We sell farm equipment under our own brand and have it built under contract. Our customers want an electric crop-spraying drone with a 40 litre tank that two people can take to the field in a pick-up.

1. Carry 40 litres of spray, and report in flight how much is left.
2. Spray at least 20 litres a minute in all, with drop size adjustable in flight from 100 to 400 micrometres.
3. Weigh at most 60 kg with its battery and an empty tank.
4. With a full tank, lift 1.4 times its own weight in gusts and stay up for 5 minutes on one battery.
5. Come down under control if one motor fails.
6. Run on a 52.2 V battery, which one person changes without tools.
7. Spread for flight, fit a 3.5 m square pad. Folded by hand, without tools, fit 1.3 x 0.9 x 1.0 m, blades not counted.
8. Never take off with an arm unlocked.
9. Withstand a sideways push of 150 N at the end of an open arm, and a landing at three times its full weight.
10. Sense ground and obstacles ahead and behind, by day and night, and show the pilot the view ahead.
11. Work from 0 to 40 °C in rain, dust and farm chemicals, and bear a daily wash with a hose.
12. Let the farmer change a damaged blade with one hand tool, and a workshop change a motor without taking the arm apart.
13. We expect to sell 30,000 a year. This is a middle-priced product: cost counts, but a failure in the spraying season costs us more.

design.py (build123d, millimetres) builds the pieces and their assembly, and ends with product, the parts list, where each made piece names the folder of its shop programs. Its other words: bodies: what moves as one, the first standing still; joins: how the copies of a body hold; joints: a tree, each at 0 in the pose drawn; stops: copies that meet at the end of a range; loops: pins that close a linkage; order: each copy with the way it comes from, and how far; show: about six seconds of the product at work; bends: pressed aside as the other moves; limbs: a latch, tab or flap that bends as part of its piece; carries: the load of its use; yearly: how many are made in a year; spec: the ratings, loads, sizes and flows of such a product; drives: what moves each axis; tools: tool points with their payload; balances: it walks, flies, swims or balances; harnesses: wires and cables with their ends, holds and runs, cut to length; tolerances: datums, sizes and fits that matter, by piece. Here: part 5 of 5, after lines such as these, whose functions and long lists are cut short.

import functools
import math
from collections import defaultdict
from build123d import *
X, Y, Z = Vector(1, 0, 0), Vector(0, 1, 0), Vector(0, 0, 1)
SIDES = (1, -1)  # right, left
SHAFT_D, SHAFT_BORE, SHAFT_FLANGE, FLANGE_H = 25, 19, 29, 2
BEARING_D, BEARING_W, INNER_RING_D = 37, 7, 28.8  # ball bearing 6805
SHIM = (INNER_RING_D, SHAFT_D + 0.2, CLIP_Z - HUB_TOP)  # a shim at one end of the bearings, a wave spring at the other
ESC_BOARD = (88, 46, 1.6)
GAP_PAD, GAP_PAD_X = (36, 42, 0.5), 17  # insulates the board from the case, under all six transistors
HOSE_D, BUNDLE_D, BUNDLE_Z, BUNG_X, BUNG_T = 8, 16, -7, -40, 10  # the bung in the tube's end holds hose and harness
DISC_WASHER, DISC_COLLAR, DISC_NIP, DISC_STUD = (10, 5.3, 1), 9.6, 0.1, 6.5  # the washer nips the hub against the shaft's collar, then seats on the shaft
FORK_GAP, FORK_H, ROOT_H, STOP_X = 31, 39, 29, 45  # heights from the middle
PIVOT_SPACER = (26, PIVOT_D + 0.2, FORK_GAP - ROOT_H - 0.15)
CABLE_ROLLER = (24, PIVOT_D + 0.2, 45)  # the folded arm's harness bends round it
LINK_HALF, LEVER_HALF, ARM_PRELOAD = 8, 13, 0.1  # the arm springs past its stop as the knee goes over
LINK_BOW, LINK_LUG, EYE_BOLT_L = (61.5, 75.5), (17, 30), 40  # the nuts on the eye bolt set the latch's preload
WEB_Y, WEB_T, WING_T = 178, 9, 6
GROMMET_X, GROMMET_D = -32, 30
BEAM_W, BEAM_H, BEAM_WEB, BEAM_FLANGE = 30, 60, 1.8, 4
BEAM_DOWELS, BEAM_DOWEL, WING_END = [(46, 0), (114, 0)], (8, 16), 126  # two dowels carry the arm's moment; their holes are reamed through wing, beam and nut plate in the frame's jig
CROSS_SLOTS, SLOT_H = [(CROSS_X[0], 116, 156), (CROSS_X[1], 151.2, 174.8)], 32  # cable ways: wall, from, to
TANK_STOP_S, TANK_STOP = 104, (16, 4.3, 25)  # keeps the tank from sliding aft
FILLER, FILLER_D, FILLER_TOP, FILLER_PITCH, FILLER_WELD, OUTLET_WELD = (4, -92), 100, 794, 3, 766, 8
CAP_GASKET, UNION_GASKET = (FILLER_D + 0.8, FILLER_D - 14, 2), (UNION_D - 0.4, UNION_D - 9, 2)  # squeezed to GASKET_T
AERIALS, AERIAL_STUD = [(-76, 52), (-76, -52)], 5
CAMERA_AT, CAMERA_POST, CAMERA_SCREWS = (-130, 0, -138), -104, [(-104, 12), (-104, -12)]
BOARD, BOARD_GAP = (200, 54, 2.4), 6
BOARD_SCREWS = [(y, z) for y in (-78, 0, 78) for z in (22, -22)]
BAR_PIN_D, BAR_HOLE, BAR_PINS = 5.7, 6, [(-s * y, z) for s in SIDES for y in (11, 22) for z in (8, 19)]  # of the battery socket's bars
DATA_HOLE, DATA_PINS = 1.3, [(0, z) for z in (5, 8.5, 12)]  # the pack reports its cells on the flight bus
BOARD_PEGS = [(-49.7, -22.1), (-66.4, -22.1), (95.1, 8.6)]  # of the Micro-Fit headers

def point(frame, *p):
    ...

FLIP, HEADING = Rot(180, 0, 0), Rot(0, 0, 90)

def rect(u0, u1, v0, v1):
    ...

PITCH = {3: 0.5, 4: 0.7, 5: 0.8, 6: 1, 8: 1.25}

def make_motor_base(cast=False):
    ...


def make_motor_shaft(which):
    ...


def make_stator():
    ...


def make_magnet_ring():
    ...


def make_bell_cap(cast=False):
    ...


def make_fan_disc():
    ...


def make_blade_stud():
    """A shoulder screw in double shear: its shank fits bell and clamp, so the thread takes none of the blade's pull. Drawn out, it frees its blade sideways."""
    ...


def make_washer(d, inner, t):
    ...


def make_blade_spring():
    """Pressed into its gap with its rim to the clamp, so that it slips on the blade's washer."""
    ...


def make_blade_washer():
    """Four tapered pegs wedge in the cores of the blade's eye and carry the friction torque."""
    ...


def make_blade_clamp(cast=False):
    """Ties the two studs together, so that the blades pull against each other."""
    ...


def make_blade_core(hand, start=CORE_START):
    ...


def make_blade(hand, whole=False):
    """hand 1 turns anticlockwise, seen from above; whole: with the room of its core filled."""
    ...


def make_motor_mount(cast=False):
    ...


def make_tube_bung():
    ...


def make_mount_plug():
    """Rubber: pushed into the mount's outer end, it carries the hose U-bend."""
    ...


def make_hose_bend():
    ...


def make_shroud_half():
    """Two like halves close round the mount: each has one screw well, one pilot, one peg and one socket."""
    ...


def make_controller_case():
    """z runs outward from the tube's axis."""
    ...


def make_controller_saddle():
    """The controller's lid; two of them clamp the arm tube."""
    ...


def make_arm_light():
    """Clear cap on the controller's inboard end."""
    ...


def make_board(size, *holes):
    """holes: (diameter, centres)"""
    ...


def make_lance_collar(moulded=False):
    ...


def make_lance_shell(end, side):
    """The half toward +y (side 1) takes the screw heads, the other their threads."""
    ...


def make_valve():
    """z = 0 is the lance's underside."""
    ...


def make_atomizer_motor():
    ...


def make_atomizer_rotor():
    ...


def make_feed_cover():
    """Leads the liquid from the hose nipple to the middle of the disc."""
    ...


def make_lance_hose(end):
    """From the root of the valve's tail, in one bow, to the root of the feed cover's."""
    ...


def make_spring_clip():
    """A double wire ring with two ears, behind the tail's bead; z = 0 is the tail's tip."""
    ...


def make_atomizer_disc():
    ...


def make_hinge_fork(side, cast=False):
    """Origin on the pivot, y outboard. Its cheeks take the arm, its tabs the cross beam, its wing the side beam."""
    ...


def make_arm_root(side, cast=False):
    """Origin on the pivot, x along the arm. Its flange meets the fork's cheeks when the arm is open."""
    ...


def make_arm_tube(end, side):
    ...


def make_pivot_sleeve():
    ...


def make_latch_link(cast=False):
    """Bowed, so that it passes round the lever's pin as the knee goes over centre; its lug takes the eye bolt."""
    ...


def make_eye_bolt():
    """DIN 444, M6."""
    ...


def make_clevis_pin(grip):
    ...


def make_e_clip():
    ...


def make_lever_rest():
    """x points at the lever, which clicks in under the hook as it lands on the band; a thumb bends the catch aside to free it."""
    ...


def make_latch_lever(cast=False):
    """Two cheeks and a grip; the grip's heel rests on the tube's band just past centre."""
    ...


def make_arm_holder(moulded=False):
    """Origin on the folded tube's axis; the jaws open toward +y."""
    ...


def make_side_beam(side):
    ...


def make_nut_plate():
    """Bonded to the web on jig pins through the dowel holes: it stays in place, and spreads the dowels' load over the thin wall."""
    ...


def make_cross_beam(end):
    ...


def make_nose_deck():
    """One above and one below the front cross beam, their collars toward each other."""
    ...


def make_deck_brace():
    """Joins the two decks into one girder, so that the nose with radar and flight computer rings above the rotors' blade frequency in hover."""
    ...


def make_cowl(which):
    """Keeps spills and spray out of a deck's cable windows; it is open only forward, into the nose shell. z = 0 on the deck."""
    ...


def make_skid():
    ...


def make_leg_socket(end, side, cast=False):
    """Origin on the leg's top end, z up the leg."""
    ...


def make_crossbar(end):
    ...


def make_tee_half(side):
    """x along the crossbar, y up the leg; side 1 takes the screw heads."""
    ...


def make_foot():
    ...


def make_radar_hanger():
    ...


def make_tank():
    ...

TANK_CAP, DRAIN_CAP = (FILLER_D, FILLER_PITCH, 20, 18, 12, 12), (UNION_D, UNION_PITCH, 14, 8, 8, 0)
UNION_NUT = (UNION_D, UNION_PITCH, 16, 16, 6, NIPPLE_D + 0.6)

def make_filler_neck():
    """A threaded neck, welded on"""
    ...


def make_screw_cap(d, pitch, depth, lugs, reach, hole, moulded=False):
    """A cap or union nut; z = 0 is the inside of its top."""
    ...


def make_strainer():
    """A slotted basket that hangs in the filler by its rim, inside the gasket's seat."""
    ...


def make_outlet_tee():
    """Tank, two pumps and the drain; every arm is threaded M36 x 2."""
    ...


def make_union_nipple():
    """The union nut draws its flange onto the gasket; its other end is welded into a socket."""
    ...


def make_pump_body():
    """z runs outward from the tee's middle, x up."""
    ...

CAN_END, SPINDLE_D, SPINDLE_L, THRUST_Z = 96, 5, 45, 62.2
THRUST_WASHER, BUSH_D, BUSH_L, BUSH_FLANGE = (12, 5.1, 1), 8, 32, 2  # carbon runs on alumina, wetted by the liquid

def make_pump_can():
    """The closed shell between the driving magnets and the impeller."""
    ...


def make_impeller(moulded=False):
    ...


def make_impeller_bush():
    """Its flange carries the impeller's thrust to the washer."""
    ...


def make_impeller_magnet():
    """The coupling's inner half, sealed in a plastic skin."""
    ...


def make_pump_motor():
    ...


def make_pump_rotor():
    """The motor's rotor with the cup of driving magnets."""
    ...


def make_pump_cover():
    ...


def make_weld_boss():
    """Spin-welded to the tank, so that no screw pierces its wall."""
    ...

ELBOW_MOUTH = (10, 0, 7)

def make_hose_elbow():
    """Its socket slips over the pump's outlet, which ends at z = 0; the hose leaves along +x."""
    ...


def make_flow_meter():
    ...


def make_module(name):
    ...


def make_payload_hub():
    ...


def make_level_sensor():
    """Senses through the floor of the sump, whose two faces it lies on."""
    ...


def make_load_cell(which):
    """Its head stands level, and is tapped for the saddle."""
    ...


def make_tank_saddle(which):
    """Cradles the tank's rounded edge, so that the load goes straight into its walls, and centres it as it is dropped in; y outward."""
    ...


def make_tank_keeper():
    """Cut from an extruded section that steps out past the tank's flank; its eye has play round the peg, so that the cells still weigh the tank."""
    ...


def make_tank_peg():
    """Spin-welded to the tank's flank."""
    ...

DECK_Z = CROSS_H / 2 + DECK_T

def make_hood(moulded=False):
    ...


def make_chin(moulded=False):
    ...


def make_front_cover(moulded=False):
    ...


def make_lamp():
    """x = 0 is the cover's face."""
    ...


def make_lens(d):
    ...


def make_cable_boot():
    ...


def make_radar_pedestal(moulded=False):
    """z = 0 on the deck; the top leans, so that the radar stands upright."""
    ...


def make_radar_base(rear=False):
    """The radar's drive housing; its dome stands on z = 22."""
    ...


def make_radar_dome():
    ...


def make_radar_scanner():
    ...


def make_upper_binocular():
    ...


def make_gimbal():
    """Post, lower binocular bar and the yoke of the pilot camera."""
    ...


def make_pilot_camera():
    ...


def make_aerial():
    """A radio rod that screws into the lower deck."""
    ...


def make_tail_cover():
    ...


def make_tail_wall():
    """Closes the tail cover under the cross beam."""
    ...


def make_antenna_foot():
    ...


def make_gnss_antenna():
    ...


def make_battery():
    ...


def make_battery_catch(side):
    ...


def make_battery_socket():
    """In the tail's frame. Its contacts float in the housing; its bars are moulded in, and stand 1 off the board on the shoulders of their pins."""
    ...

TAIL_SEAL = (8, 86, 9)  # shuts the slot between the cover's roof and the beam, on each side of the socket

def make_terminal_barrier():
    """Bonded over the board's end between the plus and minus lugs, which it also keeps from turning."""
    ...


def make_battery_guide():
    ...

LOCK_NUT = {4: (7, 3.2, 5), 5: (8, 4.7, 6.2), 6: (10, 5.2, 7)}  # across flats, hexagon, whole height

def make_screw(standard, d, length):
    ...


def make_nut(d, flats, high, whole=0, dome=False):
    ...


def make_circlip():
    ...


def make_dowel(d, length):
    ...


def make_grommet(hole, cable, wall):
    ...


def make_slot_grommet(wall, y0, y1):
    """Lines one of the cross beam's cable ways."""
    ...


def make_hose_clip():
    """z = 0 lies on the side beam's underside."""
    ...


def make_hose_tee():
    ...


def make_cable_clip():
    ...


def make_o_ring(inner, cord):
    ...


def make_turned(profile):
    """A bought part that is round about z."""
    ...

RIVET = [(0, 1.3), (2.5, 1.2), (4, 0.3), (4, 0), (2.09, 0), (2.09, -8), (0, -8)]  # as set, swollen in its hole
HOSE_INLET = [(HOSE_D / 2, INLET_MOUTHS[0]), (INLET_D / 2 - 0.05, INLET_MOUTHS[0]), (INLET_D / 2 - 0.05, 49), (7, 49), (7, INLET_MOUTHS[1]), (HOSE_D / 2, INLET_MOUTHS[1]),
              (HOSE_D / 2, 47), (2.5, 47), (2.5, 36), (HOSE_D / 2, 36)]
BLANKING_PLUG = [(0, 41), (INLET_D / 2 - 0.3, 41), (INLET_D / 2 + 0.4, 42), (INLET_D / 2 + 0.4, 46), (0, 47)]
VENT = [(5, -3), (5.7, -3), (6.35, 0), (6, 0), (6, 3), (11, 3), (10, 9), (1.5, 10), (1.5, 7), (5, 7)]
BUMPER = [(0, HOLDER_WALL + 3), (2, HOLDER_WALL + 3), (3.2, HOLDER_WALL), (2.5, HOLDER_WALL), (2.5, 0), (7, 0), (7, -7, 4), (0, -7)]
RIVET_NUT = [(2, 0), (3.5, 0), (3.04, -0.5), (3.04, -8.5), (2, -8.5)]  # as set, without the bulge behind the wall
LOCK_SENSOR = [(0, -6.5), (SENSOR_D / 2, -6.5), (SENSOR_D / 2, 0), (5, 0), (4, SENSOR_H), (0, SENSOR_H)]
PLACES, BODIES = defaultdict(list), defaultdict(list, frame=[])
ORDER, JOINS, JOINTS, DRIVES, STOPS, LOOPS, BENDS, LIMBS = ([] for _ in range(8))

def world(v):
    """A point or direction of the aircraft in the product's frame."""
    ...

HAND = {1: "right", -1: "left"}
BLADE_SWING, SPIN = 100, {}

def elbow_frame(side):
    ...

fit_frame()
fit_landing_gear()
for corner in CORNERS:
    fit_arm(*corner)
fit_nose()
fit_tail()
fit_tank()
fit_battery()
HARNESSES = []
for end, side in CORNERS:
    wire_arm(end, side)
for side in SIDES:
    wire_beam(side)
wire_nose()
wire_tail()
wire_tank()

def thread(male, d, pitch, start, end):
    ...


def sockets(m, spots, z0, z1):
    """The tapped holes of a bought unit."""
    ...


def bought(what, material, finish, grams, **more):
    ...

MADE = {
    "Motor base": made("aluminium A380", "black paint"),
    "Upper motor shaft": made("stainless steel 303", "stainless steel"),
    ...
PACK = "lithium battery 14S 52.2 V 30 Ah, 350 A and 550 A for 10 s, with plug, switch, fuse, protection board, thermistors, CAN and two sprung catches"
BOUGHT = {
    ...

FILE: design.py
    "Rear radar scanner": bought("rear phased array radar with scan motor, 12 V 12 W", "aluminium 6061-T6", "aluminium", 140),
    "Avionics module": bought("sealed flight computer with inertial sensors, barometer, eight throttle outputs and two supply inputs, 12 V 10 W", "aluminium A380", "#2b2c2f plastic", 110),
    "Radio module": bought("sealed radio module 2.4 and 5.8 GHz, 12 V 6 W", "aluminium A380", "#2b2c2f plastic", 110),
    "Spray module": bought("sealed spray control module with 52 V to 12 V 80 W converter", "aluminium A380", "#2b2c2f plastic", 110),
    "Upper binocular": bought("binocular vision sensor, 12 V 2 W", "PC", "#2b2c2f plastic", 60),
    "Gimbal": bought("pilot camera with tilt motor and lower binocular, 12 V 6 W", "PC", "#2b2c2f plastic", 130, threads=sockets(4, CAMERA_SCREWS, -DECK_Z, -DECK_Z - 9)),
    "Pilot camera": bought("pilot camera with tilt motor and lower binocular, 12 V 6 W", "PC", "#8d9094 plastic", 40),
    "Lamp": bought("twin LED lamp with driver and thermal fold-back at 75 C, 52 V 20 W", "aluminium A380", "black paint", 55),
    "Lamp lens": bought("twin LED lamp with driver and thermal fold-back at 75 C, 52 V 20 W", "PC", "chrome", 2),
    "Radio aerial": bought("rod antenna 2.4 and 5.8 GHz, M4 stud", "PC", "black plastic", 12, threads=[thread(True, 4, PITCH[4], (0, 0, 0), (0, 0, AERIAL_STUD))]),
    "Satellite antenna": bought("RTK satellite receiver with built-in antenna and CAN output, 12 V 1.2 W, M12 stud", "PC", "#8d9094 plastic", 55, threads=[thread(True, 12, 1.75, (0, 0, 0), (0, 0, -10))]),
    "Battery": bought(PACK, "PC-ABS", "#2b2c2f plastic", 12060),
    "Battery catch right": bought(PACK, "PA6-GF30", "black plastic", 20),
    "Battery catch left": bought(PACK, "PA6-GF30", "black plastic", 20),
    "Tail seal": bought("self-adhesive closed-cell foam strip 8 x 9 x 86", "foam", "black rubber", 1),
    "Battery socket": bought("battery connector 350 A, 550 A for 10 s, with floating contacts, three data pins and moulded-in bus bars", "PBT-GF30 V0", "black plastic", 190),
    "Bumper": bought("push-in stem bumper 14 x 7", "rubber EPDM", "black rubber", 1.3),
    "Cover pin": bought("hinge pin 3 x 26, knurled at one end, stainless", "stainless steel 304", "stainless steel", 1.4),
    "Frame dowel": bought("dowel pin with extraction thread ISO 8733 8 m6 x 16, stainless", "stainless steel 303", "stainless steel", 5.5),
    "Rivet nut": bought("knurled rivet nut M4, small countersunk head, stainless", "stainless steel 304", "stainless steel", 1.1, threads=sockets(4, [(0, 0)], -3, -8.5)),
    "Eye bolt": bought("eye bolt DIN 444 LB M6 x 40, 8.8, zinc flake coated", "bolt steel 23MnB4", "zinc steel", 12, threads=[thread(True, 6, PITCH[6], (EYE_BOLT_L, 0, 0), (9, 0, 0))]),
    "Link pin": bought("hardened clevis pin 6 x 81 with groove", "stainless steel 420", "stainless steel", 19),
    "Lever pin": bought("hardened clevis pin 6 x 29 with groove", "stainless steel 420", "stainless steel", 7),
    "Tank stop": bought("nylon spacer 16 x 4.3 x 25", "PA6", "black plastic", 5),
    "Cable roller": bought("nylon spacer sleeve 24 x 10.2 x 45", "PA6", "black plastic", 19),
    "Board spacer": bought("spacer 6 x 3.2 x 6", "PA6", "black plastic", 0.2),
    "Pivot washer": bought("washer ISO 7093 M6", "stainless steel 304", "stainless steel", 3),
    "Bearing outer ring": {"bought": "BEARING 6805"},
    "Bearing inner ring": {"bought": "BEARING 6805"},
    "Pump O-ring": {"bought": "ORING 46.5x2"},
    "Insert M4": {"bought": "INSERT M4x4"},
    "E-clip": {"bought": "DIN6799 5"},
    "Lock magnet": {"bought": "MAGNET 4x2"},
    "Disc washer": {"bought": "ISO7089 M5 A4"},
    "Screw M3x20": {"bought": "ISO4762 M3x20 A2 with locking patch"},
    "Screw M4x30": {"bought": "ISO4762 M4x30 A2 with locking patch"},
    "Screw M5x12": {"bought": "ISO4762 M5x12 A2 with locking patch"},
    "Screw M5x14": {"bought": "ISO4762 M5x14 A2 with locking patch"},
    "Screw M5x20": {"bought": "ISO4762 M5x20 A2 with locking patch"},
    "Button screw M3x8": {"bought": "ISO7380 M3x8 A2 with locking patch"},
    "Button screw M3x12": {"bought": "ISO7380 M3x12 A2 with locking patch"},
    "Button screw M4x8": {"bought": "ISO7380 M4x8 A2 with locking patch"},
    "Button screw M4x10": {"bought": "ISO7380 M4x10 A2 with locking patch"},
    "Button screw M4x12": {"bought": "ISO7380 M4x12 A2 with locking patch"},
    "Button screw M4x16": {"bought": "ISO7380 M4x16 A2"},
    "Button screw M4x20": {"bought": "ISO7380 M4x20 A2"},
    "Button screw M5x8": {"bought": "ISO7380 M5x8 A2 with locking patch"},
    "Button screw M5x10": {"bought": "ISO7380 M5x10 A2 with locking patch"},
    "Button screw M5x45": {"bought": "ISO7380 M5x45 A2"},
    "Button screw M6x12": {"bought": "ISO7380 M6x12 A2 with locking patch"},
    "Sunk screw M4x10": {"bought": "ISO10642 M4x10 A2 with locking patch"},
    "Tapping screw 2.9x9.5": {"bought": "TAPPING 2.9x9.5"},
    "Tapping screw 2.9x13": {"bought": "TAPPING 2.9x13"},
    "Tapping screw 3.5x16": {"bought": "TAPPING 3.5x16"},
    "Tapping screw 3.5x32": {"bought": "TAPPING 3.5x32"},
    "Lock nut M4": {"bought": "ISO10511 M4"},
    "Lock nut M5": {"bought": "ISO7040 M5"},
    "Lock nut M6": {"bought": "ISO7040 M6"},
    "Dome nut M5": {"bought": "DIN1587 M5"},
    "Thin nut M6": {"bought": "ISO4035 M6"},
    "Thin nut M12": {"bought": "ISO4035 M12"},
}


def copies(name, piece):
    return [HEADING * place * piece for place in PLACES[name]]


if __name__ == "__main__":
    assembly = Compound(children=[
        *copies("Motor base", make_motor_base()),  # Motor base
        *copies("Upper motor shaft", make_motor_shaft("upper")),  # Upper motor shaft
        *copies("Lower motor shaft", make_motor_shaft("lower")),  # Lower motor shaft
        *copies("Bell cap", make_bell_cap()),  # Bell cap
        *copies("Fan disc", make_fan_disc()),  # Fan disc
        *copies("Blade stud", make_blade_stud()),  # Blade stud
        *copies("Blade washer", make_blade_washer()),  # Blade washer
        *copies("Blade clamp", make_blade_clamp()),  # Blade clamp
        *copies("Blade core CCW", make_blade_core(1)),  # Blade core CCW
        *copies("Blade core CW", make_blade_core(-1)),  # Blade core CW
        *copies("Blade CCW", make_blade(1)),  # Blade CCW
        *copies("Blade CW", make_blade(-1)),  # Blade CW
        *copies("Motor mount", make_motor_mount()),  # Motor mount
        *copies("Mount plug", make_mount_plug()),  # Mount plug
        *copies("Tube bung", make_tube_bung()),  # Tube bung
        *copies("Shroud half", make_shroud_half()),  # Shroud half
        *copies("Controller case", make_controller_case()),  # Controller case
        *copies("Controller saddle", make_controller_saddle()),  # Controller saddle
        *copies("Controller board", make_board(ESC_BOARD)),  # Controller board
        *copies("Arm light", make_arm_light()),  # Arm light

        *copies("Lance collar", make_lance_collar()),  # Lance collar
        *copies("Front lance cap", make_lance_shell("front", 1)),  # Front lance cap
        *copies("Front lance back", make_lance_shell("front", -1)),  # Front lance back
        *copies("Rear lance cap", make_lance_shell("rear", 1)),  # Rear lance cap
        *copies("Rear lance back", make_lance_shell("rear", -1)),  # Rear lance back
        *copies("Feed cover", make_feed_cover()),  # Feed cover
        *copies("Atomizer disc", make_atomizer_disc()),  # Atomizer disc
        *copies("Hinge fork right", make_hinge_fork(1)),  # Hinge fork right
        *copies("Hinge fork left", make_hinge_fork(-1)),  # Hinge fork left
        *copies("Arm root right", make_arm_root(1)),  # Arm root right
        *copies("Arm root left", make_arm_root(-1)),  # Arm root left
        *copies("Pivot sleeve", make_pivot_sleeve()),  # Pivot sleeve
        *copies("Pivot spacer", make_washer(*PIVOT_SPACER)),  # Pivot spacer
        *copies("Latch link", make_latch_link()),  # Latch link
        *copies("Lever rest", make_lever_rest()),  # Lever rest
        *copies("Latch lever", make_latch_lever()),  # Latch lever
        *copies("Arm holder", make_arm_holder()),  # Arm holder
        *copies("Side beam right", make_side_beam(1)),  # Side beam right
        *copies("Side beam left", make_side_beam(-1)),  # Side beam left
        *copies("Nut plate", make_nut_plate()),  # Nut plate
        *copies("Front cross beam", make_cross_beam("front")),  # Front cross beam
        *copies("Rear cross beam", make_cross_beam("rear")),  # Rear cross beam
        *copies("Nose deck", make_nose_deck()),  # Nose deck
        *copies("Deck brace", make_deck_brace()),  # Deck brace
        *copies("Upper cowl", make_cowl("upper")),  # Upper cowl
        *copies("Lower cowl", make_cowl("lower")),  # Lower cowl
        *copies("Front saddle", make_tank_saddle("front")),  # Front saddle
        *copies("Side saddle", make_tank_saddle("side")),  # Side saddle
        *copies("Terminal barrier", make_terminal_barrier()),  # Terminal barrier
        *copies("Skid", make_skid()),  # Skid
        *copies("Leg socket front right", make_leg_socket("front", 1)),  # Leg socket front right
        *copies("Leg socket front left", make_leg_socket("front", -1)),  # Leg socket front left
        *copies("Leg socket rear right", make_leg_socket("rear", 1)),  # Leg socket rear right
        *copies("Leg socket rear left", make_leg_socket("rear", -1)),  # Leg socket rear left
        *copies("Front crossbar", make_crossbar("front")),  # Front crossbar
        *copies("Rear crossbar", make_crossbar("rear")),  # Rear crossbar
        *copies("Tee cap", make_tee_half(1)),  # Tee cap
        *copies("Tee back", make_tee_half(-1)),  # Tee back
        *copies("Foot", make_foot()),  # Foot
        *copies("Radar hanger", make_radar_hanger()),  # Radar hanger
        *copies("Tank", make_tank()),  # Tank
        *copies("Filler neck", make_filler_neck()),  # Filler neck
        *copies("Outlet nipple", make_union_nipple()),  # Outlet nipple
        *copies("Pump nipple", make_union_nipple()),  # Pump nipple
        *copies("Tank cap", make_screw_cap(*TANK_CAP)),  # Tank cap
        *copies("Cap gasket", make_washer(*CAP_GASKET)),  # Cap gasket
        *copies("Strainer", make_strainer()),  # Strainer
        *copies("Outlet tee", make_outlet_tee()),  # Outlet tee
        *copies("Union nut", make_screw_cap(*UNION_NUT)),  # Union nut
        *copies("Union gasket", make_washer(*UNION_GASKET)),  # Union gasket
        *copies("Drain cap", make_screw_cap(*DRAIN_CAP)),  # Drain cap
        *copies("Pump body", make_pump_body()),  # Pump body
        *copies("Pump can", make_pump_can()),  # Pump can
        *copies("Impeller", make_impeller()),  # Impeller
        *copies("Pump cover", make_pump_cover()),  # Pump cover
        *copies("Weld boss", make_weld_boss()),  # Weld boss
        *copies("Tank peg", make_tank_peg()),  # Tank peg
        *copies("Tank keeper", make_tank_keeper()),  # Tank keeper
        *copies("Hood", make_hood()),  # Hood
        *copies("Chin", make_chin()),  # Chin
        *copies("Front cover", make_front_cover()),  # Front cover
        *copies("Cable boot", make_cable_boot()),  # Cable boot
        *copies("Radar pedestal", make_radar_pedestal()),  # Radar pedestal
        *copies("Tail cover", make_tail_cover()),  # Tail cover
        *copies("Tail wall", make_tail_wall()),  # Tail wall
        *copies("Antenna foot", make_antenna_foot()),  # Antenna foot
        *copies("Battery guide", make_battery_guide()),  # Battery guide
        *copies("Distribution board", make_board(BOARD, (3.2, BOARD_SCREWS), (3, BOARD_PEGS))),  # Distribution board
        *copies("Power board", make_board(BOARD, (3.2, BOARD_SCREWS), (BAR_HOLE, BAR_PINS), (DATA_HOLE, DATA_PINS))),  # Power board
        *copies("Stator", make_stator()),  # Stator
        *copies("Magnet ring", make_magnet_ring()),  # Magnet ring
        *copies("Wave spring", make_washer(*SHIM)),  # Wave spring
        *copies("Bearing shim", make_washer(*SHIM)),  # Bearing shim
        *copies("Blade spring", make_blade_spring()),  # Blade spring
        *copies("Gap pad", make_board(GAP_PAD)),  # Gap pad
        *copies("Circlip", make_circlip()),  # Circlip
        *copies("Arm tube front right", make_arm_tube("front", 1)),  # Arm tube front right
        *copies("Arm tube front left", make_arm_tube("front", -1)),  # Arm tube front left
        *copies("Arm tube rear right", make_arm_tube("rear", 1)),  # Arm tube rear right
        *copies("Arm tube rear left", make_arm_tube("rear", -1)),  # Arm tube rear left
        *copies("Blind rivet", make_turned(RIVET)),  # Blind rivet
        *copies("Hose inlet", make_turned(HOSE_INLET)),  # Hose inlet
        *copies("Blanking plug", make_turned(BLANKING_PLUG)),  # Blanking plug
        *copies("Hose bend", make_hose_bend()),  # Hose bend
        *copies("Grommet", make_grommet(GROMMET_D, BUNDLE_D, WEB_T)),  # Grommet
        *copies("Small grommet", make_grommet(14, 7, BEAM_WEB)),  # Small grommet
        *copies("Board grommet", make_slot_grommet(*CROSS_SLOTS[0])),  # Board grommet
        *copies("Beam grommet", make_slot_grommet(*CROSS_SLOTS[1])),  # Beam grommet
        *copies("Hose clip", make_hose_clip()),  # Hose clip
        *copies("Front lance hose", make_lance_hose("front")),  # Front lance hose
        *copies("Rear lance hose", make_lance_hose("rear")),  # Rear lance hose
        *copies("Spring clip", make_spring_clip()),  # Spring clip
        *copies("Hose tee", make_hose_tee()),  # Hose tee
        *copies("Cable clip", make_cable_clip()),  # Cable clip
        *copies("Level sensor", make_level_sensor()),  # Level sensor
        *copies("Lock sensor", make_turned(LOCK_SENSOR)),  # Lock sensor
        *copies("Solenoid valve", make_valve()),  # Solenoid valve
        *copies("Atomizer motor", make_atomizer_motor()),  # Atomizer motor
        *copies("Atomizer rotor", make_atomizer_rotor()),  # Atomizer rotor
        *copies("Pump motor", make_pump_motor()),  # Pump motor
        *copies("Pump rotor", make_pump_rotor()),  # Pump rotor
        *copies("Impeller bush", make_impeller_bush()),  # Impeller bush
        *copies("Impeller magnet", make_impeller_magnet()),  # Impeller magnet
        *copies("Hose elbow", make_hose_elbow()),  # Hose elbow
        *copies("Flow meter", make_flow_meter()),  # Flow meter
        *copies("Payload hub", make_payload_hub()),  # Payload hub
        *copies("Load cell", make_load_cell("side")),  # Load cell
        *copies("Front load cell", make_load_cell("front")),  # Front load cell
        *copies("Pump spindle", make_dowel(SPINDLE_D, SPINDLE_L)),  # Pump spindle
        *copies("Vent valve", make_turned(VENT)),  # Vent valve
        *copies("Front radar base", make_radar_base()),  # Front radar base
        *copies("Front radar dome", make_radar_dome()),  # Front radar dome
        *copies("Front radar scanner", make_radar_scanner()),  # Front radar scanner
        *copies("Rear radar base", make_radar_base(rear=True)),  # Rear radar base
        *copies("Rear radar dome", make_radar_dome()),  # Rear radar dome
        *copies("Rear radar scanner", make_radar_scanner()),  # Rear radar scanner
        *copies("Avionics module", make_module("Avionics")),  # Avionics module
        *copies("Radio module", make_module("Radio")),  # Radio module
        *copies("Spray module", make_module("Spray")),  # Spray module
        *copies("Upper binocular", make_upper_binocular()),  # Upper binocular
        *copies("Gimbal", make_gimbal()),  # Gimbal
        *copies("Pilot camera", make_pilot_camera()),  # Pilot camera
        *copies("Lamp", make_lamp()),  # Lamp
        *copies("Lamp lens", make_lens(18)),  # Lamp lens
        *copies("Radio aerial", make_aerial()),  # Radio aerial
        *copies("Satellite antenna", make_gnss_antenna()),  # Satellite antenna
        *copies("Battery", make_battery()),  # Battery
        *copies("Battery catch right", make_battery_catch(1)),  # Battery catch right
        *copies("Battery catch left", make_battery_catch(-1)),  # Battery catch left
        *copies("Tail seal", make_board(TAIL_SEAL)),  # Tail seal
        *copies("Battery socket", make_battery_socket()),  # Battery socket
        *copies("Bumper", make_turned(BUMPER)),  # Bumper
        *copies("Cover pin", make_dowel(3, 26)),  # Cover pin
        *copies("Frame dowel", make_dowel(BEAM_DOWEL[0] + 0.012, BEAM_DOWEL[1])),  # Frame dowel
        *copies("Rivet nut", make_turned(RIVET_NUT)),  # Rivet nut
        *copies("Eye bolt", make_eye_bolt()),  # Eye bolt
        *copies("Link pin", make_clevis_pin(2 * FORK_H)),  # Link pin
        *copies("Lever pin", make_clevis_pin(2 * LEVER_HALF)),  # Lever pin
        *copies("Tank stop", make_washer(*TANK_STOP)),  # Tank stop
        *copies("Cable roller", make_washer(*CABLE_ROLLER)),  # Cable roller
        *copies("Board spacer", make_washer(6, 3.2, BOARD_GAP)),  # Board spacer
        *copies("Pivot washer", make_washer(18, 6.4, 1.6)),  # Pivot washer
        *copies("Bearing outer ring", make_washer(BEARING_D, INNER_RING_D + 0.1, BEARING_W)),  # Bearing outer ring
        *copies("Bearing inner ring", make_washer(INNER_RING_D, SHAFT_D, BEARING_W)),  # Bearing inner ring
        *copies("Pump O-ring", make_o_ring(46.5, 2)),  # Pump O-ring
        *copies("Insert M4", make_turned(rect(2, 2.5, -4, 0))),  # Insert M4
        *copies("E-clip", make_e_clip()),  # E-clip
        *copies("Lock magnet", make_turned(rect(0, 2, 0, 2))),  # Lock magnet
        *copies("Thrust washer", make_washer(*THRUST_WASHER)),  # Thrust washer
        *copies("Disc washer", make_washer(*DISC_WASHER)),  # Disc washer
        *copies("Screw M3x20", make_screw("ISO4762", 3, 20)),  # Screw M3x20
        *copies("Screw M4x30", make_screw("ISO4762", 4, 30)),  # Screw M4x30
        *copies("Screw M5x12", make_screw("ISO4762", 5, 12)),  # Screw M5x12
        *copies("Screw M5x14", make_screw("ISO4762", 5, 14)),  # Screw M5x14
        *copies("Screw M5x20", make_screw("ISO4762", 5, 20)),  # Screw M5x20
        *copies("Button screw M3x8", make_screw("ISO7380", 3, 8)),  # Button screw M3x8
        *copies("Button screw M3x12", make_screw("ISO7380", 3, 12)),  # Button screw M3x12
        *copies("Button screw M4x8", make_screw("ISO7380", 4, 8)),  # Button screw M4x8
        *copies("Button screw M4x10", make_screw("ISO7380", 4, 10)),  # Button screw M4x10
        *copies("Button screw M4x12", make_screw("ISO7380", 4, 12)),  # Button screw M4x12
        *copies("Button screw M4x16", make_screw("ISO7380", 4, 16)),  # Button screw M4x16
        *copies("Button screw M4x20", make_screw("ISO7380", 4, 20)),  # Button screw M4x20
        *copies("Button screw M5x8", make_screw("ISO7380", 5, 8)),  # Button screw M5x8
        *copies("Button screw M5x10", make_screw("ISO7380", 5, 10)),  # Button screw M5x10
        *copies("Button screw M5x45", make_screw("ISO7380", 5, 45)),  # Button screw M5x45
        *copies("Button screw M6x12", make_screw("ISO7380", 6, 12)),  # Button screw M6x12
        *copies("Sunk screw M4x10", make_screw("ISO10642", 4, 10)),  # Sunk screw M4x10
        *copies("Tapping screw 2.9x9.5", make_screw("TAPPING", 2.9, 9.5)),  # Tapping screw 2.9x9.5
        *copies("Tapping screw 2.9x13", make_screw("TAPPING", 2.9, 13)),  # Tapping screw 2.9x13
        *copies("Tapping screw 3.5x16", make_screw("TAPPING", 3.5, 16)),  # Tapping screw 3.5x16
        *copies("Tapping screw 3.5x32", make_screw("TAPPING", 3.5, 32)),  # Tapping screw 3.5x32
        *copies("Lock nut M4", make_nut(4, *LOCK_NUT[4])),  # Lock nut M4
        *copies("Lock nut M5", make_nut(5, *LOCK_NUT[5])),  # Lock nut M5
        *copies("Lock nut M6", make_nut(6, *LOCK_NUT[6])),  # Lock nut M6
        *copies("Dome nut M5", make_nut(5, 8, 4, 10, dome=True)),  # Dome nut M5
        *copies("Thin nut M6", make_nut(6, 10, 3)),  # Thin nut M6
        *copies("Thin nut M12", make_nut(12, 18, 6)),  # Thin nut M12
    ])

RUNNING = {d["joint"]: 720 * SPIN.get(d["joint"], 2) for d in DRIVES if d["joint"] != "camera"}
product = {
    "name": "Coaxial eight-rotor crop spraying drone, 40 litres",
    "yearly": 30000,
    "pieces": {name: {"folder": name.lower().replace(" ", "_"), **piece} for name, piece in MADE.items()} | BOUGHT,
    "bodies": dict(BODIES),
    "joins": JOINS,
    "joints": JOINTS,
    "loops": LOOPS,
    "stops": STOPS,
    "bends": BENDS,
    "limbs": LIMBS,
    "drives": DRIVES,
    "balances": True,
    "tools": [{"on": "Tank-1", "at": world((-90, 0, 560)), "payload_kg": 40}],
    "harnesses": HARNESSES,
    "order": ORDER,
    "show": [{"move": RUNNING | {"camera": 60}, "seconds": 5, "steady": True}],
    "tolerances": {"together": [pair for hand in HAND.values() for pair in ([f"Hinge fork {hand}", f"Side beam {hand}"], [f"Hinge fork {hand}", "Nut plate"], [f"Side beam {hand}", "Nut plate"])]},
    "carries": [{"on": ["Tank-1"], "newtons": 400}],
    "spec": {"size": [3085, 2800, 820], "grams": 52000, "volts": 52.2,
             # beyond the elbows the hoses carry the liquid to meter, valves and discs
             "flows": [{"of": "water", "in": world((*FILLER, FILLER_WELD - 100)), "out": world(point(elbow_frame(side), Vector(ELBOW_MOUTH) - X)), "bore": 6} for side in SIDES]},
}
